Airline maintenance bases and wash contractors still clean airliners by hand from lifts. It is slow, wet work at height. They need a self-propelled aircraft washing robot that one person on foot can steer and direct, in a hangar or on a stand. We will build it in small series and sell it to them.

It must wash bellies, sides, fuselage crowns and fins on both sides of the vehicle, reach over a wing or tailplane, and follow curved skin without pressing hard. Hangar work allows no exhaust and no trailing supply cable. Detergent spray reaches everything. If power fails, one person on the ground must be able to draw the equipment back from the aircraft.

Customers' chargers are 48 V, with 320 A connectors to DIN 43589. The aircraft bonding lead has an M6 lug or a clip.

Our shop welds, cuts, machines, moulds, paints and assembles. Foundries, forges, extruders, textile makers and hydraulic and electrical suppliers are within reach.

| Item | Target or limit |
|---|---|
| Volume | 15 a year |
| Works cost | under €180,000 |
| Size, stowed | 7.0 m long, 2.6 m wide, 2.8 m high |
| Mass, wash tanks empty | 6,000 kg at most |
| Turning, stowed | swept radius 6.0 m at most |
| Reach of washing head's centre | 12.5 m high, 6.5 m from the vehicle's centreline |
| Load at the head, wet medium and contact force | 25 kg |
| Washed strip | 1.1 m wide at least |
| Travel, stowed | 2.5 km/h; 8% ramp with full tanks |
| Washing per charge | 5 h |
| Wash liquid | 250 L on board, 2 bar at the nozzles |
| Tipping margin | 1.3 on ground falling 2% |
| Safety stops | PL d, ISO 13849-1 |

## Design

**What the reach asks of a 7 m vehicle**

The shoulder can sit about 1.1 m up. From there to the highest brief point is about 13 m. The arm must also come down over a wing.

| Arm | Result at the brief's limits |
|---|---|
| Straight telescope | Rises at about 60° to the brief's point, so it would pass through the wing or tailplane it must reach over |
| Two plain links | About 5.8 m each; with wrist and head, 7.9 m folded: too long |
| Two telescopic booms with a knuckle | Folds within 7 m and goes up, then over: chosen |

Each boom has three nested sections. The inner strokes are 2 × 2,000 mm and the outer 2 × 2,150 mm. With the inner boom upright and run out, the knuckle pin is 1,130 + 8,110 = 9,240 mm high and 650 mm from the slew axis, on the side of the work. The brief's point is then 6.7 m away at 29° above level. The outer boom and straight wrist span 5.5 to 9.8 m, and the knuckle opens to 118° of its 135°.

**Staying upright**

The wheels' centres stand 1.02 m from the centreline, so sideways tipping takes 5,350 kg × 9.81 × 1.02 m = 54 kNm. Over the battery end I estimate 46 kNm. The controller bars outward movement at 30 kNm, worked out from both cylinder pressure and joint positions.

The slew axis stands 430 mm toward the battery end. This shortens the folded knuckle's overhang and its sweep in turns, but costs tipping reserve at that end.

With the arm unfolded, travel is held to 1 km/h. An emergency stop then adds an estimated 11 kNm, against 46 − 30 = 16 kNm in reserve. On ground falling 2% that would leave a margin of only (46 − 2) / (30 + 11) = 1.07, under the brief's 1.3. While the carrier travels unfolded, the safety controller therefore holds the load moment toward the battery end to 22 kNm: above it the wheels do not start, and on the move it bars reaching or slewing past it. This gives (46 − 2) / (22 + 11) = 1.33, so close on two estimates that tilting and stopping must both be tested; from a long reach over that end, the arm must be drawn in before each move. To the side, 30 kNm can stand: with all wheels turned 30°, a stop adds 11 × sin 30° = 5.5 kNm there, and (54 − 2) / (30 + 5.5) = 1.46.

**Turning, climbing and lasting a shift**

With only one axle steering at 30°, the carrier's far corner would sweep 7.4 m. Both axles therefore steer.

The ramp asks 5,650 kg × 9.81 × (0.08 + 0.02 rolling) = 5.5 kN. At rated torque, two wheel motors give 2 × 600 Nm / 0.27 m = 4.4 kN; four give 8.9 kN. All four wheels drive.

Twenty-four lead-acid cells give 48 V and 50 kWh. Lithium would save most of a tonne, but costs far more, and each 100 kg saved loses 1 kNm of sideways stability. Cost decides for lead-acid.

**Washing without pressing hard**

Jets alone would leave the scrubbing to hand work. A felt brush, 1,260 mm wide and 1,100 mm across, wipes at 120 rpm while six nozzles wet the felt. Three sprung hoops sense how deep the skin lies in the cloth. The wrist pitches, yaws and rolls to keep the brush square. How hard it presses isn't shown yet: the force has to be measured.

**What moves each axis**

One 10 kW pump serves all axes at up to 210 bar. Cylinders give the large forces from standard parts; an electric screw for 240 kN would strain the cost aim. Needs marked * are estimates to be tested.

| Axis | Needed | Available |
|---|---|---|
| Slew | 30 kNm × 0.02 + 245 N × 8 m = 2.6 kNm | 5 kNm; self-locking worm |
| Shoulder | 46 kNm* | upright, its weakest: 242 kN × 0.291 m = 70 kNm |
| Inner telescope | 24 kN* | 31 kN out, 33 kN in |
| Knuckle | 28 kNm* | at 135°: 258 kN × 0.138 m = 35.6 kNm |
| Outer telescope | 15 kN* | 19.6 kN out, 20.9 kN in |
| Pitch | 1.8 kNm* | 2.5 kNm rated |
| Yaw | 1.3 kNm* | 1.5 kNm rated |
| Roll | 245 N × 0.63 m = 0.15 kNm, plus the head's imbalance | 0.6 kNm |
| Brush | 150 Nm* | 190 Nm at 140 bar |
| Steering, standing still | 3.1 kNm per axle* | 2.5 kNm at the weak end |
| Each wheel | 5.5 kN × 0.27 m / 4 = 370 Nm | 600 Nm |

The telescopes' outward push is relieved at 100 bar. As a pinned strut, the outer boom's 32 mm rod would buckle near 20 kN, and 210 bar would push with 41 kN. Its clamped ends raise that limit; the margin over 19.6 kN is to be worked out for the last stage's weaker, hollow rod, and tested.

**Carrying the moment through sliding sections**

The inner boom's smallest section is 146 × 246 × 6 mm. At 30 kNm its bending stress is 30 × 10⁶ / 309,000 = 97 MPa, so S355 has room against yielding. Weld fatigue and the outer boom's 90 × 180 × 5 mm section have still to be worked out. Fully out, the inner boom's first pair of pad rows stands 936 mm apart. Two mouth pads share 32 kN, about 7 MPa on polyamide.

The mouth pads lie on shims and are keyed by inserts 4.1 mm below the sliding face, leaving 3 mm for wear. Steel saddles spread the cylinder lugs' load to the boom's webs. The shoulder turns on two 60 × 40 mm dry bushes, at about 55 MPa when the cylinder pulls its hardest.

The slewing ring's housing is held by 16 M16 screws on a 365 mm circle. At 30 kNm the worst takes 4 × 30 / (16 × 0.365) = 21 kN.

**Making fifteen a year**

Casting patterns and press tools would not pay back over 15 machines. Nearly all steelwork is cut plate, welded, with accurate faces and bores machined afterwards.

| Pieces | Material | Process and what it asks |
|---|---|---|
| Rails, axle plates, slew seat | S355 | laser-cut, welded; kingpin bores and slew face machined after welding |
| Floor, bulkheads, fixed skin | S235 | laser-cut, folded where needed, welded |
| Hatches, doors, box and battery lids | aluminium 5052 | laser-cut, lids folded; light to lift |
| Turret | S355 | base plasma-cut from 25.4 mm plate, laser-cut cheeks; base faced after welding |
| Boom sections | S355 | hollow section formed to order, sawn and drilled |
| Collars, cheeks, lugs, links | S355 | laser-cut; turned bosses bored in line after welding |
| Main pins | 42CrMo4 | turned, hardened, ground, chromed |
| Slide pads | PA6 | milled from cast plate |
| Tanks | stainless 304 | laser-cut, folded shells, welded |
| Yoke | S355 beam, S235 arms | sawn; laser-cut and folded |
| Brush | 6061 core, felt flaps | sawn tube; cut cloth sewn to a sleeve |
| Probe hoops | 6061 tube | bent soft, aged, anodised |

Cylinders, slewing drive, rotary actuators, wheel motors, valves, cells and controllers are bought.

**Getting oil, water and signals to the head**

The turret turns only 180°, so a circular energy chain replaces a rotary union there. Six lines climb the arm; five continue to the head. Chains of 100 mm bend radius follow the telescopes. Loose loops pass the knuckle and wrist. The head rolls through 350°, so a four-way union and slip ring sit in its drive.

**When the power is gone**

A hand pump and keyed button station sit behind a side door, with their own standby battery. They draw in all four stages, turn the wrist, slew the turret, then fold the knuckle. They do not lower the shoulder. With the arm over a wing, drawing in the inner stages at once would lay the outer boom on it. The station therefore has a spring-centred slew switch, with its own lead to the carrier's valve bank: with its outer stages in, the boom swings clear of the wing and of the person pumping before it comes down. At 86:1 and 100 cm³ a motor turn, a quarter turn takes 86 / 4 × 100 = 2,150 cm³, or 108 strokes of 20 cm³. Whether that path is free over wings and tailplanes has to be tested.

**Assembly and service**

1. Weld, machine and paint the structures.
2. Fit running gear, power unit, tanks, controls and battery.
3. Bolt on the slewing drive, covers and turret.
4. Nest the booms with pads and cylinders; pin the inner boom to the turret, then the outer boom to the inner.
5. Add wrist, yoke, brush and probes; lay lines, fill, bleed and test.

The battery lid is held by four knobs and lifts off by two handles for charging and watering. Kingpins have grease nipples. The steering pins stand head up, with lock nuts below.

**Check against the brief**

| Target | Verdict |
|---|---|
| 15 a year | Met by process choice: no dies or patterns |
| Works cost | Not costed; lead-acid cells, cut plate and standard hydraulics serve it; quotes and shop hours must be added up before release |
| Stowed size | Met: about 6.3 × 2.33 × 2.45 m with the head pitched down, hoses included; under 2.45 m wide at full steering lock; limit 7.0 × 2.6 × 2.8 m |
| Mass | Met by estimate: 5,350 of 6,000 kg; to be weighed |
| Swept radius | Met by geometry: about 5.1 of 6.0 m |
| Reach | Met by geometry; load moment to be tested |
| 25 kg at head | Included in the load limit; to be tested |
| Washed strip | 1.26 m wide against 1.1 m; whether the felt wipes across its three 26 mm hoop gaps is to be tested, and if not, passes must be offset |
| Travel and ramp | Met by calculation: 3 km/h against 2.5, for 37 of the pump's 110 L/min; 8.9 kN against 5.5 kN |
| 5 h per charge | To be tested: 40 kWh usable / about 5 kW while brushing = 8 h, less with much arm movement |
| 250 L | Met: about 300 L gross; 250 L stands 350 mm deep in the 425 mm tanks |
| 2 bar at nozzles | To be tested: at 12.5 m, the 4 bar pump leaves about 0.8 bar for hose losses |
| Tipping margin | Standing, estimated (46 − 2 for slope) / 30 = 1.47; in a stop while travelling with the arm over the battery end, (46 − 2) / (22 + 11) = 1.33; both to be tested |
| PL d | To be validated; the stop relay is PL e, the controllers SIL 2 |
| 48 V charging, bonding | Met: DIN 43589 connector; M6 stud for a clip, or for a lug with its own nut |
| Recovery | Provided, with slewing for an arm over a wing; to be tested |
| No exhaust or supply cable | Met: the battery supplies every drive |
| Detergent spray | Not shown: the valve banks, brush valve, pump motor and other exposed electrical parts without a stated protection rating need one, then a spray test |
| Bellies, sides, crowns, fins | The 180° slew serves both sides; brush poses must be worked out within the joint ranges |

Weak spots remain. Steering needs the wheels rolling: standing still it lacks 0.6 kNm per axle, so a larger cylinder must be drawn in, or the buyer asked whether rolling will do. The lowered boom must rise before it slews over the raised equipment box, which the controller has to enforce. Joint ranges cannot all be used together, so safe reach depends on the load controller.

design.py (build123d, millimetres) builds the pieces and their assembly, and ends with product, the parts list, where each made piece names the folder of its shop programs. Its other words: bodies: what moves as one, the first standing still; joins: how the copies of a body hold; joints: a tree, each at 0 in the pose drawn; stops: copies that meet at the end of a range; loops: pins that close a linkage; couples: gears, screws, belts and cables; rolls: how it runs on the floor; springs: their two ends; cables: drawn only; order: each copy with the way it comes from, and how far; show: about six seconds of the product at work; along: threaded on before the wire is fixed; yearly: how many are made in a year; spec: the ratings, loads, sizes and flows of such a product; drives: what moves each axis; tools: tool points with their payload; unit: two parts of one bought reducer or screw. Part 1 of 7:

FILE: design.py
"""Aircraft washing robot: a four-wheel-steered carrier, a slewing knuckle boom with two telescopes, a three-axis wrist and a cloth brush."""

from contextlib import contextmanager
from functools import cache
from math import asin, atan2, cos, degrees, dist, hypot, radians, sin, sqrt, tan
from types import SimpleNamespace as Sizes

from build123d import *


SLEW, SHOULDER, KNUCKLE, PITCH, YAW, ROLL = 0, 78.5, 85, 0, -58, 3

# Stock plate, by its gauge
T25, T19, T16, T13, T10, T8, T6, T5, SKIN, THIN = 25.4, 19.05, 15.88, 12.7, 9.53, 7.94, 6.35, 4.76, 3.04, 1.9
PITCHES = {3: 0.5, 4: 0.7, 5: 0.8, 6: 1, 8: 1.25, 10: 1.5, 12: 1.75, 14: 2, 16: 2, 22: 1.5, 24: 3}
CLEAR = {3: 3.4, 4: 4.5, 5: 5.5, 6: 6.6, 8: 9, 10: 11, 12: 13.5, 14: 15.5, 16: 17.5}
NUT_HOLE, NUT_HEAD, NUT_L = {4: 6, 5: 7, 6: 9}, {4: 0.5, 5: 0.6, 6: 0.6}, {4: 10.5, 5: 12.5, 6: 14.5}  # blind rivet nuts


def corners(x, y, x0=0, y0=0):
    return [(x0 + i * x, y0 + j * y) for i in (-1, 1) for j in (-1, 1)]


def polar(radius, angle, x0=0, y0=0):
    return x0 + radius * cos(radians(angle)), y0 + radius * sin(radians(angle))


def ring(d, count, start=0):
    return [polar(d / 2, start + 360 * k / count) for k in range(count)]


# Carrier: x across, y along; the tanks are at -y, the battery at +y
HALF_W, HALF_L, SKIRT, DECK = 1150, 1800, 170, 725
SLOPE_RUN, SLOPE_DROP = 230, 135
BAY = 990  # where the corner covers meet the deck
INSIDE, UNDER = HALF_W - SKIN, DECK - SKIN
RAIL_IN, FLOOR, SHELF = 640, 177, 245
RAIL_OUT, RAIL_END, SHELF_TOP = RAIL_IN + T8, HALF_L - T10, SHELF + T6
LID_SKIRT, LID_PLAY = 62, 3.5
LID_HALF = RAIL_OUT + LID_PLAY + SKIN
TANK_LID = Sizes(top=748, start=1080, lugs=(1170, 1685))  # along y from the middle
BATTERY_LID = Sizes(top=810, start=BAY + 1, lugs=(1150, 1635))  # 14 clear over the insulated poles
LID_SCREW_X, LID_GRIP_Y, LID_GRIP_Z = RAIL_IN - 20, 1400, 770
LID_RIB_H, LID_VENT, LID_VENT_PITCH, LID_VENT_COUNT, LID_VENT_DROP = 20, (110, 22), 130, 8, 23
LID_WEEPS, POCKETS, POCKET = [(x, 755) for x in (-145, 0, 145)], [(-255, 630), (255, 630)], (105, 70)
SILL_TOP, PANEL_FOOT, PANEL_RETURN, PANEL_SCREWS = 266, 269, 80, (340, 650)
GAUGE_X, GAUGE_FROM, GAUGE_TO, GAUGE_SLOT, GAUGE_SCREWS = 610, 445, 700, 26, (325, 372)
HANDLE_AT, HANDLE_SCREWS, SLOPE_ANGLE = (-1685, 686), [(-47, 0), (47, 0)], degrees(atan2(SLOPE_DROP, SLOPE_RUN))
TOW_W, TOW_H = 272, 60
ARCH_R, ARCH_LIP = 300, 50
ACCESS_X, ACCESS_Z, ACCESS_W, ACCESS_H = 840, 360, 252, 200
ACCESS_SCREWS = corners(ACCESS_W / 2 - 14, ACCESS_H / 2 - 14)
DOME_AT, BEACONS, NECK_HOLE = (850, -1370), [(s * 528, -1665) for s in (-1, 1)], 22.3  # 22 mm pilot devices to IEC 60947-5-1
BEACON_BASE, BEACON_BASE_T = 110, 4
RAIL_WINDOWS, WINDOW_Z, WINDOW, WING_EYE = (-620, -120, 430), 330, (340, 190, 60), (760, 650)  # hose ways
LOW_WAYS, LOW_WAY, HIGH_WAYS, HIGH_WAY = [(-360, 212), (360, 212)], (260, 50), [(-185, 670), (435, 670)], (260, 70)
LEAD_WAYS, LEAD_WAY_D, BATTERY_LEAD_D = [(620, 695), (620, 655)], 24, 16  # plus and minus, through the battery's bulkhead
FILLERS, FILLER_HOLE, FILLER_SCREWS = [(-710, 600), (-600, 600)], 32, [(-34, 0), (34, 0)]  # water and soap, on the rail under the short hatch
WELL_Y, WELL_D, WELL_FOOT = 430, 1080, 600
SEAT_TOP, SEAT_FROM, SEAT_TO, SEAT_WEB = 530, 30, 940, 260
SEAT_RING_T, SEAT_BORE, SEAT_PLUG_WELDS = 16, 240, ring(270, 4, 45)  # as faced
SEAT_PLATE = SEAT_TOP - SEAT_RING_T
SEAT_WAY_AT, SEAT_WAY, WEB_WAY_X, WEB_WAY_Z, WEB_WAY = (445, -150), (130, 130, 40), 440, 300, (240, 170, 50)  # hose ways
COVER_AT, COVER_W, COVER_L = (60, -565), 920, 670
COVER_SCREWS = [*corners(COVER_W / 2 - 15, COVER_L / 2 - 15), (0, COVER_L / 2 - 15), (0, 15 - COVER_L / 2)]
# Hatches: x runs along the hinged edge, y away from it
HATCH_LAP, HATCH_EDGE, DOOR_FOOT = 20, -1105, 215
SHORT_HATCH = Sizes(y=-530, long=570, wide=685, latches=[(-195, 590), (195, 590)])
LONG_HATCH = Sizes(y=460, long=980, wide=400, latches=[(-400, 130), (400, 130)])
SHORT_DOOR = Sizes(y=-530, long=570, wide=460, latches=[(-195, 365), (195, 365)])
LONG_DOOR = Sizes(y=460, long=980, wide=460, latches=[(-400, 365), (400, 365)])
LATCH_CUT, LATCH_SCREWS = 96, [(-56, 0), (56, 0)]
LATCH_REACH, LATCH_LAP, LATCH_THROW, LATCH_BEVEL, LATCH_BOLT_H = 82, 7, 12, 9, 15  # the bevel is longer than the lap, so the edge lands on it
HINGE_SCREWS, HINGE_INSET, HINGE_AXIS, HINGE_SWING, HINGE_LAP = corners(18, 14), 110, (-1.5, SKIN + 3.8), 105, 5
# The raised box
BOX_IN, BOX_TOP, BOX_GRIPS, BOX_LATCH_X, BOX_HINGES = 555, 990, (-370, 370), 1070, [-800 + 320 * k for k in range(6)]
SIDE_SCREWS, CLEAT_W, CLEAT_H, EARTH_STUD = [(930, z) for z in (210, 235, 260)], 80, 80, (645, 905)
SIDE_SEAM, SEAM_STRIP_W, TOOTHED_T = 3, 50, 0.7
BOX_LID_R = 4
BOX_RIM = BOX_TOP - SKIN - BOX_LID_R
TOGGLE_SCREWS, CATCH_SCREWS = [(-19, -45), (19, -45)], [(-12, 30), (12, 30)]
TOGGLE_AXIS, TOGGLE_TAIL = (-70, 17.5), 20
TOGGLE_SWING = round(degrees(asin((TOGGLE_AXIS[1] - 2) / hypot(TOGGLE_TAIL, 4)) - atan2(4, TOGGLE_TAIL)), 2)
AERIAL_AT, CATCH_BLOCK_X = (1095, 935), 1115
# The corner panel, in the plane of the slope
PANEL_W, PANEL_H, DISPLAY_X = 450, 215, 95
PANEL_FIXINGS = [*corners(PANEL_W / 2 - 14, PANEL_H / 2 - 14), (-20, PANEL_H / 2 - 12), (-20, 12 - PANEL_H / 2)]
DISPLAY_SCREWS = corners(92, 58, DISPLAY_X)
STOP_AT, KEY_AT, BUTTONS = (-60, 45), (-60, -45), [(-115, 0), (-170, 45), (-170, -45), (-120, 58)]

# Running gear; the knuckle's origin is on its kingpin at hub height, x outward
AXLE_Y, WHEEL_D, TYRE_W, RIM_D, KINGPIN_X = 1350, 540, 200, 400, 880
TYRE_FROM, HUB_FACE, HUB_BOLTS = 40, 195, ring(205, 6)
STEER_LOCK, STEER_ARM, ACKERMANN = 30, 220, 25
KNUCKLE_HALF, KNUCKLE_WEB, THRUST = 100, 50, 2
KNUCKLE_OUT = KNUCKLE_HALF + T19
FORK_IN = KNUCKLE_OUT + THRUST
THRUST_D, THRUST_T = 60, 1.52  # the washer under the upper fork
GREASE_BORE, GREASE_CROSS, GREASE_AT = 5, 3, 30  # to the middle of each bush
AXLE_GAP, AXLE_POST, AXLE_NOTCH = 15, 735, 290
KINGPIN_D, KINGPIN_PLAY, KINGPIN_L, KINGPIN_BUSH_D, KINGPIN_SCREWS = 30, 0.08, 40, 38, [(-29, 0), (29, 0)]
WHEEL_MOTOR_D, WHEEL_MOTOR_BOLTS = 140, corners(64, 64)
ARM_X, ARM_Y = polar(STEER_ARM, 90 + ACKERMANN)
STEER_LUG_X, AXLE_SLOT = 365, (200, 203)
STEER_GAP, STEER_PIN_L, STEER_SHIM_T, STEER_WASHER_T, STEER_PIN_WAY = 20.6, 60, 1.2, 2.5, 32  # each eye lies between two plates: 43 MPa in their holes at 210 bar
JAW_Z, JAW_L, JAW_ANGLE, JAW_POST_FROM, JAW_POST_L, JAW_POST_W = STEER_GAP - KNUCKLE_HALF, 66, 50, 32, 40, 50
FORK_HALF, FORK_R = 62, 46

# Supplies
CELL_W, CELL_L, CELL_H, CELL_POLE, CELL_POLE_H = 198, 191, 515, 55, 23
TRAY_H, TRAY_Y = 450, 1392
CELL_PITCH_X, CELL_PITCH_Y = CELL_W + 1, CELL_L + 1
TRAY_HALF_W, TRAY_HALF_L = 3 * CELL_PITCH_X + 6, 2 * CELL_PITCH_Y + 1
TRAY_BOLTS, TRAY_FOOT_L = corners(622, 190), 430
TRAY_EYE_Y, TRAY_EYE_Z, TRAY_EYE_D, TRAY_EAR_R = 345, 530, 20, 22  # the lifting eyes stand above the cells
TANK_W, TANK_H, TANK_LIFT, TANK_LAND, TANK_FOOT = 680, 425, 10, 8, 32
WATER_TANK = Sizes(long=770, at=(-172, -1436), floor=SHELF_TOP, drain=(-228, -290))
SOAP_TANK = Sizes(long=280, at=(420, -1436), floor=SHELF_TOP, drain=(0, -290))
OIL_TANK = Sizes(long=215, at=(900, 610), floor=FLOOR, drain=None)
TANK_BOLT_X, TANK_BOLT_Y, TANK_HEAD_SCREWS = 21, 280, ring(104, 3, 90)
TANK_PORT_D, TANK_PORT_Z, TANK_PORT_L = 12, 32, 26
DRAIN_BORE, DRAIN_L, DRAIN_WAY, FILL_ANGLE, FILL_TAIL = 13, 80, 70, 150, 70
PUMP_MOTOR_AT, PUMP_MOTOR_FEET, BUFFER_H = (900, -700), corners(132, 110), 30
PUMP_AXIS_H, PUMP_FACE, PUMP_BOLTS = 132, 300, [(-73, 0), (73, 0)]  # SAE B two-bolt flange, pilot 101.6
INVERTER = Sizes(at=(900, 120), size=(330, 200, 110), screws=corners(152, 80))
CONTACTOR = Sizes(at=(1075, -75), size=(70, 110, 120), screws=[(0, -45), (0, 45)])
PRECHARGER = Sizes(at=(1105, 90), size=(60, 130, 50), screws=[(0, -55), (0, 55)])
MAIN_FUSE = Sizes(at=(880, 860), size=(130, 50, 60), screws=[(-55, 0), (55, 0)])
BRANCH_FUSE = Sizes(at=(725, -75), size=(50, 130, 60), screws=[(0, -55), (0, 55)])
BATTERY_PLUG = Sizes(at=(560, 840), size=(200, 80, 50), screws=[(-70, 0), (70, 0)])
OIL_COOLER = Sizes(at=(20, -840), size=(340, 250, 130), screws=corners(158, 90), fan=210)
OIL_FILTER = Sizes(at=(712, -400), size=(110, 140, 260), screws=[(0, -60), (0, 60)])
PRESSURE_BLOCK = Sizes(at=(480, -400), size=(110, 140, 110), screws=[(0, -60), (0, 60)])
HAND_PUMP = Sizes(at=(-1060, -340), size=(70, 130, 80), screws=[(0, -55), (0, 55)])
CREEP_BLOCK, CREEP_PORT_X, CREEP_PORT_PITCH = Sizes(at=(-280, -740), size=(120, 170, 90), screws=[(0, -75), (0, 75)]), 35, 30
STANDBY_BATTERY = Sizes(at=(-980, -25), size=(210, 150, 110), screws=[(-95, 0), (95, 0)])
RECOVERY_STATION = Sizes(at=(-400, 550), size=(260, 150, 70), screws=[(-120, 0), (120, 0)])  # on the rail, facing the short door
OIL_DRAIN_AT, OIL_DRAIN_TAIL = (1100, -720), 30
WASH_PUMP = Sizes(size=(110, 220, 115), screws=corners(45, 40))
WASH_PUMPS = [(-790, -600), (-960, -600)]
CHASSIS_VALVES = Sizes(at=(60, -560), sections=5)
CONTROL_BOX_AT, CONTROL_BOX_W, CONTROL_BOX_L, CONTROL_BOX_H, CONTROL_BOX_LIFT = (-900, 460), 420, 700, 130, 30
CONTROL_FEET, CONTROL_LID_SCREWS = corners(185, 325), (-150, 150)
ENTRY_L, ENTRY_H, ENTRY_Z, ENTRY_T, ENTRY_SCREWS = 240, 60, 62, 12, corners(134, 28)
ENTRY_COLUMNS, ENTRY_PITCH = 12, 16
WHEEL_NAMES = [f"{end} wheel {k}" for end in ("tank", "battery") for k in (1, 2)]
LOOM = {"converter": 8, "arm": 10, "chassis bank": 9, "contactor": 7, "dump valve": 6, "water pump": 7, "soap pump": 7, "fan": 7, "inverter": 7,
        **dict.fromkeys(("stop", "key", "display", "reset", "button 1", "button 2", "button 3"), 6),
        **dict.fromkeys(("aerial", "tilt", "encoder", "water level", "soap level", "oil level", "tank steering", "battery steering", *WHEEL_NAMES,
                         "lamp 1", "lamp 2", "lamp 3", "lamp 4", "beacon 1", "beacon 2", "creep valve"), 5), "standby": 8}  # each lead that leaves the box, and its diameter
ENTRIES = {name: (ENTRY_PITCH * (k % ENTRY_COLUMNS - (ENTRY_COLUMNS - 1) / 2), ENTRY_PITCH * (k // ENTRY_COLUMNS - 1)) for k, name in enumerate(LOOM)}
CONTROLLER = Sizes(size=(240, 160, 45), screws=corners(110, 55))
CONTROLLERS = {"main": (-120, 80), "safety": (-120, -175)}
CONVERTER = Sizes(at=(60, 270), size=(220, 120, 60), screws=corners(100, 40))
RECEIVER = Sizes(at=(135, -235), size=(100, 170, 55), screws=corners(17, 75))
SAFETY_RELAY = Sizes(at=(35, -275), size=(70, 110, 70), screws=[(0, -45), (0, 45)])
# Name, unit, place and turn: all sockets face the board
CONTROL_UNITS = {**{which: ("Controller", CONTROLLER, spot, 90) for which, spot in CONTROLLERS.items()}, "converter": ("Converter", CONVERTER, CONVERTER.at, 0),
                 "receiver": ("Receiver", RECEIVER, RECEIVER.at, 180), "relay": ("Safety relay", SAFETY_RELAY, SAFETY_RELAY.at, 0)}
BOARD_AT, BOARD_W, BOARD_L, BOARD_T, BOARD_HOLE = (110, 0), 130, 190, 1.6, 3.2
BOARD_SCREWS = [(i * (BOARD_W / 2 - 5), j * (BOARD_L / 2 - 5)) for i in (-1, 0, 1) for j in (-1, 0, 1)]
PLUG_PITCH, PLUG_H, BUS_X, SWITCH_ROWS = 5.08, 12, -50, {"water pump": 20, "soap pump": -22, "fan": -64}
# One plug for each cable: the place of its first pin, and its poles
TERMINALS = {"supply": (38, 87, 2), "key": (BUS_X, 76, 2), "relay": (BUS_X, 58, 8), "contactor": (BUS_X + PLUG_PITCH, 40, 4), "dump valve": (BUS_X + 3 * PLUG_PITCH, 22, 2),
             "chassis bank": (BUS_X, -14, 5), "safety": (BUS_X, -30, 5), "main": (BUS_X, -46, 9), "receiver": (BUS_X, -62, 4), "arm": (BUS_X, -78, 6),
             **{name: (32, y - 13, 2) for name, y in SWITCH_ROWS.items()}}
TILT_SENSOR = Sizes(size=(70, 45, 28), screws=[(-28, 0), (28, 0)])
TILT_AT, TILT_ON_BOOM = (-280, -340), 800
CONSOLE_SHELF_Z, CONSOLE_Y, CONSOLE_SCREWS = 760, -760, [(-160, 100), (160, 100)]
VALVE_PITCH, VALVE_END, VALVE_BOLT_Y, VALVE_STAND = 44, 50, 62, T13

# Slewing drive and turret; the turret's x points the way the boom folds
SLEW_RANGE, SLEW_RATIO, SLEW_H, SLEW_RING_D, SLEW_RACE_D, WORM_AT, WORM_Z, WORM_HALF = 180, 86, 125, 540, 420, 310, 62, 190
SEAT_BOLTS, TURRET_BOLTS = ring(365, 16, 11.25), ring(490, 16)
MOTOR_FLANGE_BOLTS, MOTOR_PILOT, MOTOR_SHAFT, MOTOR_SHAFT_L = [(0, -53.2), (0, 53.2)], 82.55, 25, 50  # SAE A two-bolt flange
SLEW_BORE, SPIGOT_PLAY, SEAT_ACCESS = 300, 0.3, ring(365, 2, 90)  # a spigot centres each ring of the drive
MOTOR_PORT_OUT, MOTOR_PORT_Z, MOTOR_PORTS = 58, 42, (-14, 14)
SLEW_CHAIN_R, SLEW_CHAIN_W, SLEW_CHAIN_H, SLEW_CHAIN_ARC, SLEW_CHAIN_SCREWS = 445, 100, 45, 160, [(415, -25), (475, -25)]
SLEW_TRAY_FROM, SLEW_TRAY_TO, SLEW_TRAY_IN, SLEW_TRAY_OUT, SLEW_LEAD_FROM = 112, 195, 266, 505, 120  # angles from the turret's x, and radii
SLEW_OVERRUN, SLEW_STOP_R, SLEW_STOP_FOOT, SLEW_STOP_TOP, SLEW_STOP_H = 3, 305, 180, 40, 159  # the stops stand 3 degrees past each end of the range
TURRET_LUG_HALF, TURRET_LUG_R = 40, 335
TURRET_FOOT, TURRET_D, TURRET_T = SEAT_TOP + SLEW_H, 560, 22
TURRET_DECK, TURRET_DRAINS = TURRET_FOOT + TURRET_T, ring(250, 4, 45)  # the drains also take the fixture's screws
SHOULDER_AT, LIFT_FOOT, TURRET_HALF, TURRET_LOBE = (-190, 1130), (120, 765), 122.5, 82
TURRET_HEEL, TURRET_TOE, HOSE_ARM_X, HOSE_ARM_TOP, HOSE_ARM_L, HOSE_EYE, GROMMET_HOLE = -165, 215, -90, 830, 350, 295, 76
SHOULDER_RANGE, KNUCKLE_RANGE = (3, 90), (5, 135)

# Main pivots
PIN_D, PIN_PLAY, PIN_HEAD_D, PIN_HEAD_H, PIN_TAIL = 60, 0.1, 72, 8, 16
BOSS_D, PIN_BOSS_L, PIN_BOSS_BORE, BUSH_BOSS_L, BUSH_D, END_PLAY = 100, 28, 60.1, 40, 65, 0.5
BOSS_HOLE, LUG_R, EYE_R = BOSS_D + 0.4, 64, 62
KEEPER_EDGE, KEEPER_SLOT, KEEPER_PLAY, KEEPER_SCREWS = 24, 7, 0.3, [(-20, -35), (20, -35)]
EYE_W = 99
LUG_HALF = EYE_W / 2 + END_PLAY

# Booms: x along, z toward the cylinders. The sections are folded and seam-welded to order, longer than the brake, and sawn here
SECTION_GAP, SECTION_R, COLLAR_RIM, COLLAR_T = 10, 10, 32, T19
INNER = Sizes(h=310, w=210, mid=40, starts=(200, 240, 300), ends=(3340, 3460, 3580), stroke=2000, wall=6,
              ram_y=54, ram_z=257, bore=63, barrel=75, rod=40, flange=94, bolts=35)
OUTER = Sizes(h=240, w=150, mid=235, starts=(320, 350, 400), ends=(3300, 3420, 3540), stroke=2150, wall=5,
              ram_y=-48, ram_z=412, bore=50, barrel=60, rod=32, flange=86, bolts=31)
RAM_DEAD, RAM_FLANGE, RAM_STUD, RAM_STUD_L, RAM_PILOT = 170, 16, 24, 51, 60
ROD_HEAD_L, ROD_HEAD_HALF = 44, 24  # the ports of the hollow rod
PAD_W, PAD_T, PAD_EDGE, SIDE_PAD_DROP = 28, 9.8, 1.5, 25  # pads are faced to the gap measured between each pair of sections
PAD_L, PAD_SET, PAD_SCREWS, PAD_HOLE = 100, 54, (-25, 25), 7
PAD_INSERT, PAD_POCKET = (24, 18, 7), (24.2, 18.2, 7.1)  # the inserts lie 4.1 under the sliding face; a pad is changed when it has lost 3
MOUTH_PAD_T, SHIM_T = 8.9, 0.91  # shims take up the sections' scatter and the pads' wear
TAIL_L, TAIL_SET, PEGS, PEG_D, PEG_H = 200, 110, (-50, 50), 20, 4.5
ROOT_LAP = 330
ROOT_SHAPE = [(-20, 190), (-140, 130), (-175, 10), (-90, -85)]
LIFT_EYE, SADDLE_L, SADDLE_T, SADDLE_WRAP = (1400, -218), 380, T19, 60
BOOM_COVER_X, BOOM_COVER_L, BOOM_COVER_W = 420, 210, 150
GREASE_HOLE, GREASE_HOLES = 25, corners(45, 40)  # under the cover, to grease the tail pads' tracks
BOOM_COVER_SCREWS = [(i * (BOOM_COVER_L / 2 - 12), j * (BOOM_COVER_W / 2 - 12)) for i in (-1, 0, 1) for j in (-1, 0, 1) if i or j]
KNUCKLE_AT, HEAD_PIN, HEAD_HALF = (4110, 460), (3910, 260), 90.5
HEAD_HEEL, HEAD_BROW, HEAD_CROOK = (3790, -85), (4165, 300), (3690, 190)
HEAD_WEB_L, HEAD_SNIPE = 200, 15  # clipped corners clear the cheeks' seams and drain the head
HAND_HOLE_AT, HAND_HOLE_D, HAND_COVER_D, HAND_COVER_SCREWS = (3800, 75), 100, 150, ring(128, 4, 45)
HOSE_PLATE_AT, HOSE_PLATE_SCREWS, HOLDER_EYE = 105, corners(45, 38), (85, 0, 72)
LINK_PIN, RAM_PIN, SHORT_LINK, LONG_LINK, LINK_W = (230, 195), (1655, 20), 400, 460, 80
OUTER_BROW, OUTER_LAP = (223, 358), 560
OUTER_CROOK, OUTER_CROOK_R, OUTER_SKIRT = (400, 90), 300, 15  # the cheeks reach down over the doubler's edges
INNER_VALVES, OUTER_VALVES = Sizes(x=560, sections=5), Sizes(x=900, sections=6)
PIPE_D, PIPE_WALL, PIPE_PITCH, PIPE_COUNT, PIPE_FROM, PIPE_TO, PIPE_STAND = 12, 1.5, 30, 6, 1300, 3060, 20
PIPE_CLAMPS, PIPE_CLAMP_SCREWS = (1380, 2100, 2570, 2970), (-97, 97)
PIPE_STAGGER, UNION_GRIP, UNION_OUT = 30, 15, 42  # neighbours end 60 apart, so a spanner turns each nut
# Chain guides: x = 0 at the front end, z = 0 under the lower tray
GUIDE_W, GUIDE_H, GUIDE_LIP, LONG_GUIDE, SHORT_GUIDE = 220, 265, 45, 2400, 1470
STRAP_W, STRAP_SCREWS = 90, [(x, z) for z in (70, 205) for x in (-25, 25)]
LONG_STRAPS, SHORT_STRAPS = (-105, -830, -1560, -2300), (-105, -740, -1370)
INNER_GUIDE_Z, OUTER_GUIDE_Z, FOOT_H, FOOT_DEPTH, FOOT_WALL, TUBE_R = -125, 95, 60, 40, 6, 7
DEEP_FOOT = FOOT_DEPTH + INNER.wall + SECTION_GAP
CHAIN_W, CHAIN_T, CHAIN_PITCH, CHAIN_REACH, CHAIN_SCREW_Y = 190, 45, 62, 220, 60  # each chain is two stiff runs
CHAIN_BEND = 100  # at the links' pins: the bow stands 245 high, and 16 clear of the upper tray
TROUGH_W, TROUGH_LIP, TROUGH_BACK, TROUGH_AHEAD, TROUGH_BOLTS = 202, 35, 900, 200, [(79, 235), (79, 277)]  # on the outer middle collar
DRIVER, DRIVER_WALL, DRIVER_L, DRIVER_FROM = 40, 4, 267, 156.6
GUIDE_RAIL_FROM, GUIDE_RAIL_TO, GUIDE_RAIL_H, GUIDE_RAIL_W, GUIDE_RAIL_WALL, SHOE_T = 1130, 3250, 80, 25, 2, 32

# Wrist
PITCH_AT, TIP_HALF, PITCH_RAM_FOOT, PITCH_LEVER, BRACKET_HALF = (4010, 290), 40.2, (3610, 255), 165, 17
PITCH_RANGE, YAW_RANGE, ROLL_RANGE = (-30, 45), 180, 350
WRIST_PIN, WRIST_BUSH_D, WRIST_HALF = 20, 23, TIP_HALF - 0.4
YAW_AT, YAW_FOOT, YAW_FOOT_BOLTS, YAW_FLANGE_BOLTS = (230, -95), 75, corners(55, 70), ring(75, 6)
CAGE_HALF_H, CAGE_HALF_W, CAGE_END, CAGE_SIDE_FROM, CAGE_SIDE_L = 125, 75, 450, 190, 170
CAGE_IN, YAW_FLANGE_D = CAGE_HALF_H + SHIM_T, 108  # the fork goes on with 1.8 of play, and is shimmed to the gap measured
YAW_DOWEL_D, YAW_DOWEL_L, YAW_DOWELS = 10, 24, ring(75, 2, 90)  # two in each flange centre the cage and take its torque, 11 kN each
ROLL_AT, ROLL_BODY_D, ROLL_BOLTS, YOKE_BOLTS = 590, 115, corners(50, 68), ring(108, 6)
ROTOR_D, ROTOR_FROM, ROTOR_PORTS_X = 80, 506, 527  # the turning half of the rotary union
# Each line's fixed port (x, angle) and its turning port's angle, from straight down toward -y
UNION_PORTS = {"pressure": (385, 55, 9), "return": (420, 55, -26), "wash": (385, -55, 43), "sense": (420, -55, 76), "bus": (400, -85, -70)}

# Yoke and brush; x runs from the roll flange toward the brush
BEAM_W, BEAM_H, BEAM_WALL, YOKE_HALF, ARM_TILT = 60, 120, 5, 690, 8
BEAM_X, BEAM_HALF = T10 + BEAM_W / 2, YOKE_HALF - T10
BRUSH_AT, BRUSH_D, BRUSH_W, BRUSH_RPM = (700, -45), 1100, 1260, 120
ARM_BACK, ARM_FRONT, ARM_H, ARM_DEPTH, ARM_LIP = -700, 75, 160, 110, 42
ARM_BOLTS, BUMPER_SCREWS = corners(25, 42, -575), corners(300, 104, -310)
BUMPER_FRONT, BUMPER_H, BUMPER_BAND = 130, 300, 70
CORE_D, CORE_WALL, CORE_L, BACKING_L, BACKING_T, HUB_D, HUB_L, HUB_DISC = 150, 5, 1310, 1304, 2, 50, 46, 10
HUB_FROM, HUB_BACK, HUB_SET_SCREW = CORE_L / 2 - 15, 20, 34
HUB_FLANGE_D, HUB_FLANGE_T, HUB_BOLT_RING, HUB_BOSS_D, HUB_RECESS, HUB_BORE = 88, 8, ring(68, 6, 30), 100, 3, 30
KEY_W, KEYWAY_TO = 8, 15.8  # key 8 x 7 to DIN 6885
FLAP_COUNT, FLAP_T, FLAP_ROOT, FINGER_PITCH, FINGER_FROM = 16, 3, 27, 53, 210
BEARING_BOLTS = [(-49.5, 0), (49.5, 0)]  # UCFL205
PROBES, PROBE_AT, PROBE_GAP = (-530, 0, 530), (45, -145), 26
HOOP_D, HOOP_WALL, HOOP_NECK, HOOP_KNEE, HOOP_KNEE_R, HOOP_LEG, HOOP_R, HOOP_ARC = 18, 1.5, 60, 35, 100, 330, 575, 122
PROBE_BAR, PROBE_AXLE, PROBE_HALF, HOOP_X, PROBE_STOP_X, PROBE_SPRING_X = 30, 12, 16.5, -30, 24, 47
PROBE_SCREWS, PROBE_SENSOR_SCREWS = (27, 52), [(0, -22), (0, 22)]
PROBE_BACK, PROBE_L, PROBE_DROP, PROBE_BUSH_D = T10 + 3 - PROBE_AT[0], 92, 34, 14
HOOP_HOLE, PROBE_STOP_D, PROBE_STOP_HOLE = 18.03, 8, 19  # 26 degrees of swing: the hoops sink 125 into the cloth before they stop
ROCKER_TAIL, PINCH_X, SLIT_END, SLIT_W, HOOP_PIN_D = -54, -46, -16, 2, 4  # the slit tail clamps the hoop, and a pin clocks it
PROBE_SWING = round(4 * degrees(asin((PROBE_STOP_HOLE - PROBE_STOP_D) / 4 / PROBE_STOP_X)), 2)
PROBE_STOP_AT = polar(PROBE_STOP_X, PROBE_SWING / 2)
SPRING_D, SPRING_WIRE, SPRING_COILS, SPRING_FREE = 22, 2.5, 11, 89
SPRING_L = -BEAM_H / 2 - SKIN - PROBE_AT[1] - PROBE_BAR / 2
SPRAY_D, SPRAY_WALL, SPRAY_L, SPRAY_STAND, NOZZLES, SPRAY_CLAMPS = 22, 6, 1160, 20, [-525 + 210 * k for k in range(6)], (-420, 0, 420)
SPRAY_X, SPRAY_CLAMP_SCREWS = T10 + BEAM_W + SPRAY_STAND, (-22, 22)
HEAD_BOX = Sizes(size=(230, 90, 65), screws=[(-104, 0), (104, 0)])
HEAD_BOX_Y = 265

S235, S355, STAINLESS, PIN_STEEL = "mild steel S235", "structural steel S355", "stainless steel 304", "alloy steel 42CrMo4"
AL_SHEET, AL_BAR = "aluminium 5052-H32", "aluminium 6061-T6"
GREY, BLUE, BLACK, DARK, ZINC, PLASTIC = "#d6d8d2 paint", "#0c56b4 paint", "#17181a paint", "#34373a paint", "zinc steel", "black plastic"


# Sketch and feature helpers

CUT = Mode.SUBTRACT
PIECES = {}


def made(name, material, finish, **words):
    PIECES[name] = {"folder": name.lower().replace(" ", "_"), "material": material, "finish": finish, **words}
    return cache


def bought(name, what, finish=None, grams=None, material="steel", **words):
    PIECES[name] = {"bought": what, **({"finish": finish, "material": material} if finish else {}), **({"grams": grams} if grams else {}), **words}
    return cache


def threads(d, mouths, way, depth, male=False):
    return [{"male": male, "d": d, "pitch": PITCHES[d], "from": list(m), "to": list(Vector(m) + Vector(way) * depth)} for m in mouths]


def outline(*points):
    """A face through corners (x, y), or (x, y, radius) where they are rounded."""
    with BuildSketch(mode=Mode.PRIVATE) as face:
        Polygon(*(p[:2] for p in points), align=None)
        for x, y, radius in (p for p in points if len(p) == 3):
            fillet(face.vertices().sort_by_distance((x, y, 0))[0], radius)
    return face.sketch


def belt(*rounds):
    """A face wrapped counter-clockwise round circles (x, y, radius) and sharp corners (x, y)."""
    rounds = [(*c, 0)[:3] for c in rounds]
    runs = []
    for (x0, y0, r0), (x1, y1, r1) in zip(rounds, [*rounds[1:], rounds[0]]):
        side = degrees(atan2(y1 - y0, x1 - x0) - asin((r1 - r0) / hypot(x1 - x0, y1 - y0))) - 90
        runs.append((polar(r0, side, x0, y0), polar(r1, side, x1, y1)))
    with BuildSketch(mode=Mode.PRIVATE) as face:
        with BuildLine():
            for (start, end), (after, _) in zip(runs, [*runs[1:], runs[0]]):
                Line(start, end)
                if dist(end, after) > 1e-6:
                    TangentArc(end, after, tangent=Vector(end) - Vector(start))
        make_face()
    return face.sketch


def folded(t, *path, r=None):
    """The section of a folded sheet: the metal lies to the left of the path, and r is the inner radius."""
    r = r or t
    ways = [(Vector(b) - Vector(a)).normalized() for a, b in zip(path, path[1:])]
    near, far = [], []
    for point, before, after in zip(path, [ways[0], *ways], [*ways, ways[-1]]):
        other = Vector(point) + Vector(-before.Y - after.Y, before.X + after.X) * (t / (1 + before.dot(after)))
        turn = before.cross(after).Z
        radii = ((r + t,), (r,)) if turn > 1e-6 else ((r,), (r + t,)) if turn < -1e-6 else ((), ())
        near.append((*point, *radii[0]))
        far.append((other.X, other.Y, *radii[1]))
    return outline(*near, *far[::-1])


def circles(d, *points):
    with Locations(*points):
        Circle(d / 2, mode=CUT)


def windows(w, h, *points, r=20):
    with Locations(*points):
        RectangleRounded(w, h, r, mode=CUT)


def block(x, y, z, r=0, mode=Mode.ADD):
    """A box over three ranges; a single number is a half width. r rounds the upright edges."""
    x, y, z = (v if isinstance(v, tuple) else (-v, v) for v in (x, y, z))
    with BuildSketch(Plane((sum(x) / 2, sum(y) / 2, min(z))), mode=Mode.PRIVATE) as base:
        RectangleRounded(abs(x[1] - x[0]), abs(y[1] - y[0]), r) if r else Rectangle(abs(x[1] - x[0]), abs(y[1] - y[0]))
    extrude(base.sketch, abs(z[1] - z[0]), mode=mode)


def rod(d, start, end, mode=Mode.ADD):
    add(Solid.make_cylinder(d / 2, dist(start, end), Plane(start, z_dir=Vector(end) - Vector(start))), mode=mode)


def drill(d, mouths, way=(0, 0, -1), depth=30):
    add([Solid.make_cylinder(d / 2, depth, Plane(Vector(m), z_dir=way)) for m in mouths], mode=CUT)


def tap(holes):
    for hole in holes:
        rod(hole["d"], hole["from"], hole["to"], CUT)


def turned(*profile, axis=Axis.Z, mode=Mode.ADD):
    """Revolves (radius, place along the axis) about z or x."""
    revolve(Plane.XZ * outline(*(profile if axis == Axis.Z else [(p[1], p[0], *p[2:]) for p in profile])), axis, mode=mode)


def sleeve(outside, bore, length, edge=1):
    """A turned ring on z = 0 with its four edges chamfered."""
    a, b = bore / 2, outside / 2
    turned((a + edge, 0), (b - edge, 0), (b, edge), (b, length - edge), (b - edge, length), (a + edge, length), (a, length - edge), (a, edge))


def hollow_section(w, h, wall, length, r=None):
    """Along x from 0: w wide, h high."""
    with BuildSketch(Plane.YZ, mode=Mode.PRIVATE) as section:
        RectangleRounded(w, h, r or 2 * wall)
        RectangleRounded(w - 2 * wall, h - 2 * wall, (r or 2 * wall) - wall, mode=CUT)
    extrude(section.sketch, length)


def tray(half_x, half_y, depth_x, depth_y, t=SKIN, r=None):
    """A sheet with its outer face on z = 0 and four flanges hanging from it: depth_x at the ends of x, depth_y at the ends of y."""
    for plane, half, depth, run in ((Plane.XZ, half_x, depth_x, half_y), (Plane.YZ, half_y, depth_y, half_x)):
        extrude(plane * folded(t, (half, -depth), (half, 0), (-half, 0), (-half, -depth), r=r), run - 3 * t, both=True)


def grommet(face, t):
    """Lines an opening in a sheet that lies under z = 0; face(grow) is the opening, that much wider all round."""
    with BuildPart() as part:
        for grow, low, high in ((0, -t, 0), (2, 0, 3), (2, -t - 3, -t)):
            with BuildSketch(Plane.XY.offset(low)):
                add(face(grow))
                add(face(-4), mode=CUT)
            extrude(amount=high - low)
    return part.part


def opening(w, h, r=None):
    return lambda grow: RectangleRounded(w + 2 * grow, h + 2 * grow, r + grow, mode=Mode.PRIVATE) if r else SlotOverall(w + 2 * grow, h + 2 * grow, mode=Mode.PRIVATE)


def lifted(points, z):
    return [(x, y, z) for x, y in points]


def moved(points, x0, y0):
    return [(x + x0, y + y0) for x, y in points]


def rotated(point, angle):
    return polar(hypot(*point), degrees(atan2(point[1], point[0])) + angle)


def meet(a, ra, b, rb):
    """Where two circles cross, to the right of the line from a to b."""
    d = dist(a, b)
    along = (ra * ra - rb * rb + d * d) / (2 * d)
    return polar(ra, degrees(atan2(b[1] - a[1], b[0] - a[0]) - atan2(sqrt(ra * ra - along * along), along)), *a)


# Linkages: each cylinder's moving pin at a given angle of its joint

def lift_eye(angle):
    return moved([rotated(LIFT_EYE, angle)], *SHOULDER_AT)[0]


def head_pin(angle):
    return rotated((KNUCKLE_AT[0] - HEAD_PIN[0], HEAD_PIN[1] - KNUCKLE_AT[1]), -angle)


def link_joint(angle):
    return meet(head_pin(angle), SHORT_LINK, LINK_PIN, LONG_LINK)


def pitch_eye(angle):
    return polar(PITCH_LEVER, angle - 90, *PITCH_AT)


def steer_eye(angle, end=-1):
    return moved([rotated((ARM_X, end * ARM_Y), angle)], KINGPIN_X, 0)[0]


def other_wheel(angle):
    """The angle that the tie rod gives the far knuckle of an axle."""
    x, y = meet(steer_eye(angle, 1), 2 * (KINGPIN_X + ARM_X), (-KINGPIN_X, 0), STEER_ARM)
    return degrees(atan2(y, x + KINGPIN_X)) - 90 + ACKERMANN


def ram(foot, eye, limits, now, **sizes):
    """A pinned cylinder's sizes, with 5 of stroke to spare at each end."""
    short, long = sorted(dist(foot, eye(a)) for a in limits)
    return Sizes(foot=foot, eye=eye(now), closed=round(short - 5), stroke=round(long - short + 10), length=dist(foot, eye(now)), **sizes)


STEER_RANGE = (round(-other_wheel(STEER_LOCK), 1), STEER_LOCK)
BIG_RAM = dict(rod=70, pin=PIN_D, eye_d=BOSS_D, rod_w=EYE_W, neck=76, piston=70)
LIFT_RAM = ram(LIFT_FOOT, lift_eye, SHOULDER_RANGE, SHOULDER, foot_w=2 * (TURRET_HALF - END_PLAY), bore=140, barrel=155, nose=150, valve=1, **BIG_RAM)
KNUCKLE_RAM = ram(RAM_PIN, link_joint, KNUCKLE_RANGE, KNUCKLE, foot_w=EYE_W, bore=125, barrel=140, nose=130, valve=-1, **BIG_RAM)
PITCH_RAM = ram(PITCH_RAM_FOOT, pitch_eye, PITCH_RANGE, PITCH, bore=50, barrel=60, rod=28, pin=WRIST_PIN, eye_d=40, foot_w=2 * WRIST_HALF,
                rod_w=2 * BRACKET_HALF - 1, neck=26, nose=42, piston=30, valve=0, sockets=(115, 150))
STEER_RAM = ram((STEER_LUG_X, -ARM_Y), steer_eye, STEER_RANGE, 0, bore=40, barrel=50, rod=19, pin=16, eye_d=38, foot_w=20, rod_w=20, neck=48, nose=45, piston=22, valve=0, sockets=(150,))


# Standard parts

SCREW_KINDS = {"hex": ("Hex bolt", "ISO4017"), "button": ("Button screw", "ISO7380"), "socket": ("Socket screw", "ISO4762"), "set": ("Set screw", "ISO4026")}
HEXAGONS = {4: (7, 2.8), 6: (10, 4), 8: (13, 5.3), 10: (16, 6.4), 12: (18, 7.5), 14: (21, 8.8), 16: (24, 10), 24: (36, 15)}
BUTTON_HEADS = {3: (5.7, 1.65, 2), 4: (7.6, 2.2, 2.5), 5: (9.5, 2.75, 3), 6: (10.5, 3.3, 4), 8: (14, 4.4, 5)}
SOCKET_HEADS = {3: (5.5, 3, 2.5), 4: (7, 4, 3), 5: (8.5, 5, 4), 6: (10, 6, 5), 8: (13, 8, 6), 10: (16, 10, 8), 16: (24, 16, 14)}


def hexagon(flats, low, high, mode=Mode.ADD):
    with BuildSketch(Plane.XY.offset(low), mode=Mode.PRIVATE) as section:
        RegularPolygon(flats / 2, 6, major_radius=False)
    extrude(section.sketch, high - low, mode=mode)


@cache
def make_screw(kind, d, length):
    with BuildPart() as screw:
        turned((0, -length), (d / 2 - 0.5, -length), (d / 2, 0.5 - length), (d / 2, 0), (0, 0))
        if kind == "hex":
            hexagon(HEXAGONS[d][0], 0, HEXAGONS[d][1])
        elif kind == "set":
            hexagon(d / 2, -0.4 * d, 0, CUT)
        else:
            across, high, key = (BUTTON_HEADS if kind == "button" else SOCKET_HEADS)[d]
            crown = [(across / 2, 0.2 * high), (0.38 * across, 0.7 * high), (0.62 * key, high)] if kind == "button" else [(across / 2, 0.9 * high), (0.45 * across, high)]
            turned((0, 0), (across / 2, 0), *crown, (0, high))
            hexagon(key, 0.45 * high, high, CUT)
    return screw.part


def nut(d, high, collar=0):
    with BuildPart() as part:
        hexagon(HEXAGONS[d][0], 0, high)
        if collar:
            rod(0.92 * HEXAGONS[d][0], (0, 0, high), (0, 0, high + collar))
        Hole(d / 2)
    return part.part


@bought("Rod nut", "ISO7040 M24")
def make_rod_nut():
    return nut(24, 21.5, 7.2)


@bought("Bearing nut", "ISO7040 M14")
def make_bearing_nut():
    return nut(14, 12.8, 4.2)


@bought("Wrist nut", "ISO7040 M16")
def make_wrist_nut():
    return nut(16, 14.8, 4.8)


@bought("Steering nut", "ISO7040 M12")
def make_steering_nut():
    return nut(12, 10.8, 3.6)


@bought("Stop nut", "ISO7040 M6")
def make_stop_nut():
    return nut(6, 5.2, 1.8)


@bought("Catch nut", "ISO10511 M4")
def make_catch_nut():
    return nut(4, 3.2, 1.8)


def washer(bore, outside, t):
    with BuildPart() as part:
        Cylinder(outside / 2, t, align=(Align.CENTER, Align.CENTER, Align.MIN))
        Hole(bore / 2)
    return part.part


@bought("Steering washer", "ISO7089 M12")
def make_steering_washer():
    return washer(13, 24, STEER_WASHER_T)


@bought("Steering shim", f"shim ring 16 x 22 x {STEER_SHIM_T} to DIN 988", "zinc steel", 1.7)
def make_steering_shim():
    return washer(16.1, 22, STEER_SHIM_T)


@bought("Toothed washer", "serrated lock washer 6.4 x 11 to DIN 6798 A, stainless", "stainless steel", 0.4, STAINLESS)
def make_toothed_washer():
    return washer(6.4, 11, TOOTHED_T)


def plain_pin(d, length, bore=0):
    with BuildPart() as part:
        Cylinder(d / 2, length, align=(Align.CENTER, Align.CENTER, Align.MIN))
        chamfer(part.edges().filter_by(GeomType.CIRCLE), 0.4)
        if bore:
            Hole(bore / 2)
    return part.part


@bought("Yaw dowel", f"ISO2338 {YAW_DOWEL_D}x{YAW_DOWEL_L}")
def make_yaw_dowel():
    return plain_pin(YAW_DOWEL_D, YAW_DOWEL_L)


@bought("Hoop pin", f"spring pin {HOOP_PIN_D} x {PROBE_BAR} to ISO 8752, stainless", "stainless steel", 2, STAINLESS)
def make_hoop_pin():
    return plain_pin(HOOP_PIN_D, PROBE_BAR, 2.4)


def rivet_nut(d):
    """It fills its hole as when set, and the sheet's face is z = 0. The collar that folds out behind the sheet is left off"""
    r, top, low = NUT_HOLE[d] / 2, NUT_HEAD[d], NUT_HEAD[d] - NUT_L[d]
    with BuildPart() as part:
        turned((d / 2, low), (r - 0.4, low), (r, low + 0.4), (r, 0), (r + 0.45, 0), (r + 0.45, top), (0.58 * d, top), (0.58 * d, low + d + 0.5), (d / 2, low + d + 0.5))
    return part.part


def bought_rivet_nut(d, grams):
    return bought(f"Rivet nut M{d}", f"blind rivet nut M{d}, reduced head, sheet 0.5-3, stainless", "stainless steel", grams, STAINLESS,
                  threads=threads(d, [(0, 0, NUT_HEAD[d] - NUT_L[d] + d + 0.5)], (0, 0, -1), d + 0.5))


@bought_rivet_nut(4, 1.1)
def make_rivet_nut_m4():
    return rivet_nut(4)


@bought_rivet_nut(5, 1.7)
def make_rivet_nut_m5():
    return rivet_nut(5)


@bought_rivet_nut(6, 3.4)
def make_rivet_nut_m6():
    return rivet_nut(6)


def shoulder_screw(d, length, thread, tail, head, high, key):
    """To ISO 7379; the origin is at the end of the shoulder."""
    with BuildPart() as screw:
        turned((0, -tail), (thread / 2 - 1, -tail), (thread / 2, 1 - tail), (thread / 2, 0), (d / 2 - 0.015, 0), (d / 2 - 0.015, length),
               (head / 2, length), (head / 2, length + high - 1), (head / 2 - 1, length + high), (0, length + high))
        hexagon(key, length + 0.4 * high, length + high, CUT)
    return screw.part


@bought("Tip pin", "shoulder screw 20 x 100, M16, ISO 7379, 12.9", "blackened steel", 350, threads=threads(16, [(0, 0, 0)], (0, 0, -1), 22, True))
def make_tip_pin():
    return shoulder_screw(20, 100, 16, 22, 30, 14, 10)


@bought("Bracket pin", "shoulder screw 20 x 60, M16, ISO 7379, 12.9", "blackened steel", 250, threads=threads(16, [(0, 0, 0)], (0, 0, -1), 22, True))
def make_bracket_pin():
    return shoulder_screw(20, 60, 16, 22, 30, 14, 10)


@bought("Steering pin", f"shoulder screw 16 x {STEER_PIN_L}, M12, ISO 7379, 12.9", "blackened steel", 140, threads=threads(12, [(0, 0, 0)], (0, 0, -1), 18, True))
def make_steering_pin():
    return shoulder_screw(16, STEER_PIN_L, 12, 18, 24, 10, 8)


@bought("Probe stop", "shoulder screw 8 x 40, M6, ISO 7379, 12.9", "blackened steel", 23, threads=threads(6, [(0, 0, 0)], (0, 0, -1), 11, True))
def make_probe_stop():
    return shoulder_screw(8, 40, 6, 11, 13, 5.5, 4)


def wrapped_bush(bore, outside, length):
    with BuildPart() as bush:
        sleeve(outside, bore, length, (outside - bore) / 8)
    return bush.part


@bought("Main bush", "wrapped composite bush 60 x 65 x 40", "tin-plated steel", 148)
def make_main_bush():
    return wrapped_bush(PIN_D, BUSH_D, BUSH_BOSS_L)


@bought("Wrist bush", "wrapped composite bush 20 x 23 x 20", "tin-plated steel", 15)
def make_wrist_bush():
    return wrapped_bush(WRIST_PIN, WRIST_BUSH_D, 20)


@bought("Tie rod bush", "wrapped composite bush 16 x 18 x 20", "tin-plated steel", 8)
def make_tie_rod_bush():
    return wrapped_bush(16, 18, 20)


def ram_barrel(c):
    """Along x from the foot pin, which lies along y; the ports are on -z, or with a holding valve on +y or -y, by the sign of c.valve."""
    front, floor = c.closed - c.nose, c.neck + 15
    with BuildPart() as barrel:
        turned((0, c.neck), (c.barrel / 2 - 4, c.neck), (c.barrel / 2, c.neck + 4), (c.barrel / 2, front - 0.6 * c.barrel), (0.55 * c.barrel, front - 0.58 * c.barrel),
               (0.55 * c.barrel, front - 3), (0.55 * c.barrel - 3, front), (c.rod / 2 + 0.05, front), (c.rod / 2 + 0.05, floor + c.piston + c.stroke),
               (c.bore / 2, floor + c.piston + c.stroke), (c.bore / 2, floor), (0, floor), axis=Axis.X)
        rod(c.eye_d, (0, -c.foot_w / 2, 0), (0, c.foot_w / 2, 0))
        block((0, c.neck + 2), min(c.foot_w, 0.7 * c.barrel) / 2, 0.4 * c.eye_d)
        drill(c.pin + 0.05, [(0, -c.foot_w, 0)], (0, 1, 0), 2 * c.foot_w)
        if c.valve:
            side = c.barrel / 2
            block((170, 290), (c.valve * (side - 8), c.valve * (side + 45)), 40, r=5)  # holding valve
            rod(14, (280, c.valve * (side + 28), 0), (front - 40, c.valve * (side + 28), 0))
            rod(24, (front - 40, c.valve * (side - 5), 0), (front - 40, c.valve * (side + 40), 0))
            turned((side - 1, 520), (side + 3, 520), (side + 3, 535), (side - 1, 535), axis=Axis.X)
        else:
            for x in (floor + 12, front - 18):
                rod(18, (x, 0, -c.barrel / 2 + 2), (x, 0, -c.barrel / 2 - 12))
            for x in c.sockets:
                rod(12, (x, 0, -c.barrel / 2 + 2), (x, 0, -c.barrel / 2 - 12))  # the sensor's M12 sockets
    return barrel.part


def ram_rod(c):
    """The origin is the rod's pin; the piston lies toward -x."""
    tail = c.neck + 15 - c.closed
    with BuildPart() as part:
        turned((0, tail), (c.bore / 2 - 0.05, tail), (c.bore / 2 - 0.05, tail + c.piston), (c.rod / 2, tail + c.piston), (c.rod / 2, 0), (0, 0), axis=Axis.X)
        rod(c.eye_d, (0, -c.rod_w / 2, 0), (0, c.rod_w / 2, 0))
        drill(c.pin + 0.05, [(0, -c.rod_w, 0)], (0, 1, 0), 2 * c.rod_w)
    return part.part


def ram_name(c, extra=""):
    return f"hydraulic cylinder {c.bore}/{c.rod} x {c.stroke} with stroke sensor and holding valve{extra}, 210 bar"


LIFT_CYLINDER = ram_name(LIFT_RAM, ", and a two-channel pressure sensor on each side")
INNER_CYLINDER, OUTER_CYLINDER = (ram_name(boom, ", end switch") for boom in (INNER, OUTER))
TIP_CYLINDER = ram_name(OUTER, ", end switch, fed through its hollow rod from a port head with the sensor's plug")

# The frame

@made("Floor", S235, GREY)
def make_floor():
    feet = [*moved(PUMP_MOTOR_FEET, *PUMP_MOTOR_AT), *tank_bolts(OIL_TANK), *moved(CONTROL_FEET, *CONTROL_BOX_AT)]
    units = [p for unit in (INVERTER, CONTACTOR, PRECHARGER, BRANCH_FUSE, OIL_FILTER, OIL_COOLER, PRESSURE_BLOCK, CREEP_BLOCK, HAND_PUMP, STANDBY_BATTERY) for p in moved(unit.screws, *unit.at)]
    with BuildPart() as floor:
        with BuildSketch():
            Rectangle(2 * INSIDE, 2 * BAY)
            circles(6, *feet, *units, *(p for at in WASH_PUMPS for p in moved(WASH_PUMP.screws, *at)))
            circles(5, *moved(TILT_SENSOR.screws, *TILT_AT))
            circles(12, OIL_DRAIN_AT)
            circles(30, *corners(1090, 930), (0, WELL_Y), (-450, -100))  # drains
            with Locations(OIL_COOLER.at), GridLocations(20, 0, 11, 1):
                SlotOverall(OIL_COOLER.fan, 10, rotation=90, mode=CUT)  # the cooler blows out here
        extrude(amount=T6)
    return floor.part


@made("Valve foot", S355, BLUE)
def make_valve_foot():
    with BuildPart() as foot:
        with BuildSketch():
            RectangleRounded(36, 2 * VALVE_BOLT_Y + 28, 6)
            circles(8, (0, -VALVE_BOLT_Y), (0, VALVE_BOLT_Y))
        extrude(amount=VALVE_STAND)
    return foot.part


@made("Valve plate", S355, BLUE)
def make_valve_plate():
    bolts = valve_bolts(OUTER_VALVES)
    with BuildPart() as plate:
        with BuildSketch():
            RectangleRounded(2 * bolts[-1][0] + 36, 2 * VALVE_BOLT_Y + 28, 14)
            windows(2 * bolts[-1][0] - 50, 2 * VALVE_BOLT_Y - 30, (0, 0))
            circles(8, *bolts)
        extrude(amount=VALVE_STAND)
    return plate.part


@made("Rail", S355, GREY)
def make_rail():
    def notch(y):
        return [(y - AXLE_NOTCH, FLOOR), (y - AXLE_NOTCH, SHELF, 30), (y + AXLE_NOTCH, SHELF, 30), (y + AXLE_NOTCH, FLOOR)]
    near, far, low, high = -TANK_LID.start - 10, BATTERY_LID.start + 10, TANK_LID.top - SKIN, BATTERY_LID.top - SKIN
    with BuildPart() as rail:
        with BuildSketch():
            add(outline((-RAIL_END, FLOOR), *notch(-AXLE_Y), *notch(AXLE_Y), (RAIL_END, FLOOR), (RAIL_END, high), (far, high), (far, UNDER),
                        (near, UNDER), (near, low), (-RAIL_END, low)))
            windows(*WINDOW[:2], *((y, WINDOW_Z) for y in RAIL_WINDOWS), r=WINDOW[2])
            circles(6, *((s * (HALF_L - PANEL_RETURN + 20), z) for s in (-1, 1) for z in PANEL_SCREWS))
            circles(6, *moved([rotated(p, SLOPE_ANGLE) for p in HANDLE_SCREWS], *HANDLE_AT))
            circles(FILLER_HOLE, *FILLERS)
            circles(6, *(p for spot in FILLERS for p in moved(FILLER_SCREWS, *spot)), *moved(RECOVERY_STATION.screws, *RECOVERY_STATION.at))
        extrude(amount=T8)
    return rail.part


def bulkhead_ways(spots, size):
    """For hoses and leads."""
    with BuildSketch(Plane.XZ.offset(BAY - 5), mode=Mode.PRIVATE) as ways:
        with Locations(*spots):
            SlotOverall(*size)
    extrude(ways.sketch, 15, mode=CUT)


@bought("Window trim", "edge trim for plate of 8, EPDM, 0.96 m closed to a ring", "black rubber", 80, "rubber EPDM")
def make_window_trim():
    return grommet(opening(*WINDOW), T8)


@bought("Web trim", "edge trim for plate of 8, EPDM, 0.73 m closed to a ring", "black rubber", 60, "rubber EPDM")
def make_web_trim():
    return grommet(opening(*WEB_WAY), T8)


@bought("Seat trim", "edge trim for plate of 19, EPDM, 0.45 m closed to a ring", "black rubber", 58, "rubber EPDM")
def make_seat_trim():
    return grommet(opening(*SEAT_WAY), T19)


@bought("Low trim", "edge trim for plate of 5, EPDM, 0.58 m closed to a ring", "black rubber", 38, "rubber EPDM")
def make_low_trim():
    return grommet(opening(*LOW_WAY), T5)


@bought("High trim", "edge trim for plate of 5, EPDM, 0.6 m closed to a ring", "black rubber", 40, "rubber EPDM")
def make_high_trim():
    return grommet(opening(*HIGH_WAY), T5)


@made("Tank bulkhead", S235, GREY)
def make_tank_bulkhead():
    with BuildPart() as bulkhead:
        extrude(Plane.YZ * folded(T5, (-BAY, FLOOR), (-BAY, DECK), (-TANK_LID.start, DECK)), RAIL_IN, both=True)
        bulkhead_ways(LOW_WAYS, LOW_WAY)
        bulkhead_ways(HIGH_WAYS, HIGH_WAY)
    return bulkhead.part


@made("Battery bulkhead", S235, GREY)
def make_battery_bulkhead():
    with BuildPart() as bulkhead:
        block(RAIL_IN, (-BAY - T5, -BAY), (FLOOR, DECK))
        bulkhead_ways(LOW_WAYS, LOW_WAY)  # under the shelf; above it the wall is shut against the battery's gas
        drill(LEAD_WAY_D, [(-x, -BAY, z) for x, z in LEAD_WAYS], (0, -1, 0), T5)
    return bulkhead.part


@bought("Lead grommet", "sealing grommet with strain relief for cable 16, hole 24, plate of 5", "black rubber", 6, "rubber EPDM")
def make_lead_grommet():
    r, bore = LEAD_WAY_D / 2, BATTERY_LEAD_D / 2 + 0.1
    with BuildPart() as part:
        turned((bore, 6), (bore + 2, 6), (r + 2, 2), (r + 2, 0), (r, 0), (r, -T5), (r + 2, -T5), (r + 2, -T5 - 2), (bore + 2, -T5 - 6), (bore, -T5 - 6))
    return part.part


@made("Wing", S235, GREY)
def make_wing():
    with BuildPart() as wing:
        with BuildSketch():
            add(outline((RAIL_OUT, FLOOR), (INSIDE, FLOOR), (INSIDE, UNDER, 4), (RAIL_OUT, UNDER)))
            circles(GROMMET_HOLE, WING_EYE)  # lamp and panel leads
        extrude(amount=T5)
    return wing.part


@made("Slew seat", S355, DARK)
def make_slew_seat():
    with BuildPart() as seat:
        with BuildSketch():
            add(outline((-RAIL_IN, SEAT_FROM - WELL_Y), (RAIL_IN, SEAT_FROM - WELL_Y), (RAIL_IN, SEAT_TO - WELL_Y), (-RAIL_IN, SEAT_TO - WELL_Y)))
            circles(SEAT_BORE - 20, (0, 0))
            circles(16, *SEAT_BOLTS)
            circles(6, *SLEW_CHAIN_SCREWS)
            windows(*SEAT_WAY[:2], SEAT_WAY_AT, r=SEAT_WAY[2])
        extrude(amount=T19)
    return seat.part


@made("Seat ring", S355, DARK)
def make_seat_ring():
    """Faced after welding, and left bare there. Its spigot centres the slewing drive's housing."""
    with BuildPart() as part:
        with BuildSketch():
            Circle(SLEW_RACE_D / 2)
        extrude(amount=SEAT_RING_T)
        with BuildSketch():
            Circle((SLEW_BORE - SPIGOT_PLAY) / 2)
        extrude(amount=T19)
        Hole(SEAT_BORE / 2)
        drill(CLEAR[16], lifted(SEAT_BOLTS, SEAT_RING_T))
        drill(CLEAR[8], lifted(SEAT_PLUG_WELDS, T19))
    return part.part


def seat_web(half, cutouts):
    with BuildPart() as web:
        with BuildSketch():
            add(outline((-half, FLOOR), (half, FLOOR), (half, SEAT_PLATE - T19), (-half, SEAT_PLATE - T19)))
            windows(*WEB_WAY[:2], *((x, WEB_WAY_Z) for x in cutouts), r=WEB_WAY[2])
        extrude(amount=T8)
    return web.part


@made("Seat web", S355, GREY)
def make_seat_web():
    return seat_web(RAIL_IN, (-WEB_WAY_X, 0, WEB_WAY_X))


@made("Seat rib", S355, GREY)
def make_seat_rib():
    return seat_web(SEAT_WEB, (0,))


@made("Axle plate", S355, GREY)
def make_axle_plate():
    low, arm = WHEEL_D / 2 - FORK_IN, WHEEL_D / 2 + FORK_IN + THRUST_T + T19
    half = [(AXLE_POST, low), (AXLE_POST, arm), (836, arm), (836, arm + 30), (700, 580), (RAIL_OUT, 580), (RAIL_OUT, SHELF)]
    with BuildPart() as plate:
        with BuildSketch():
            add(outline(*half, *((-x, z) for x, z in half[::-1])))
            with Locations(AXLE_SLOT):
                SlotOverall(64, 24, mode=CUT)  # for the steering hoses, whose spiral guard is left off
        extrude(amount=T16)
    return plate.part
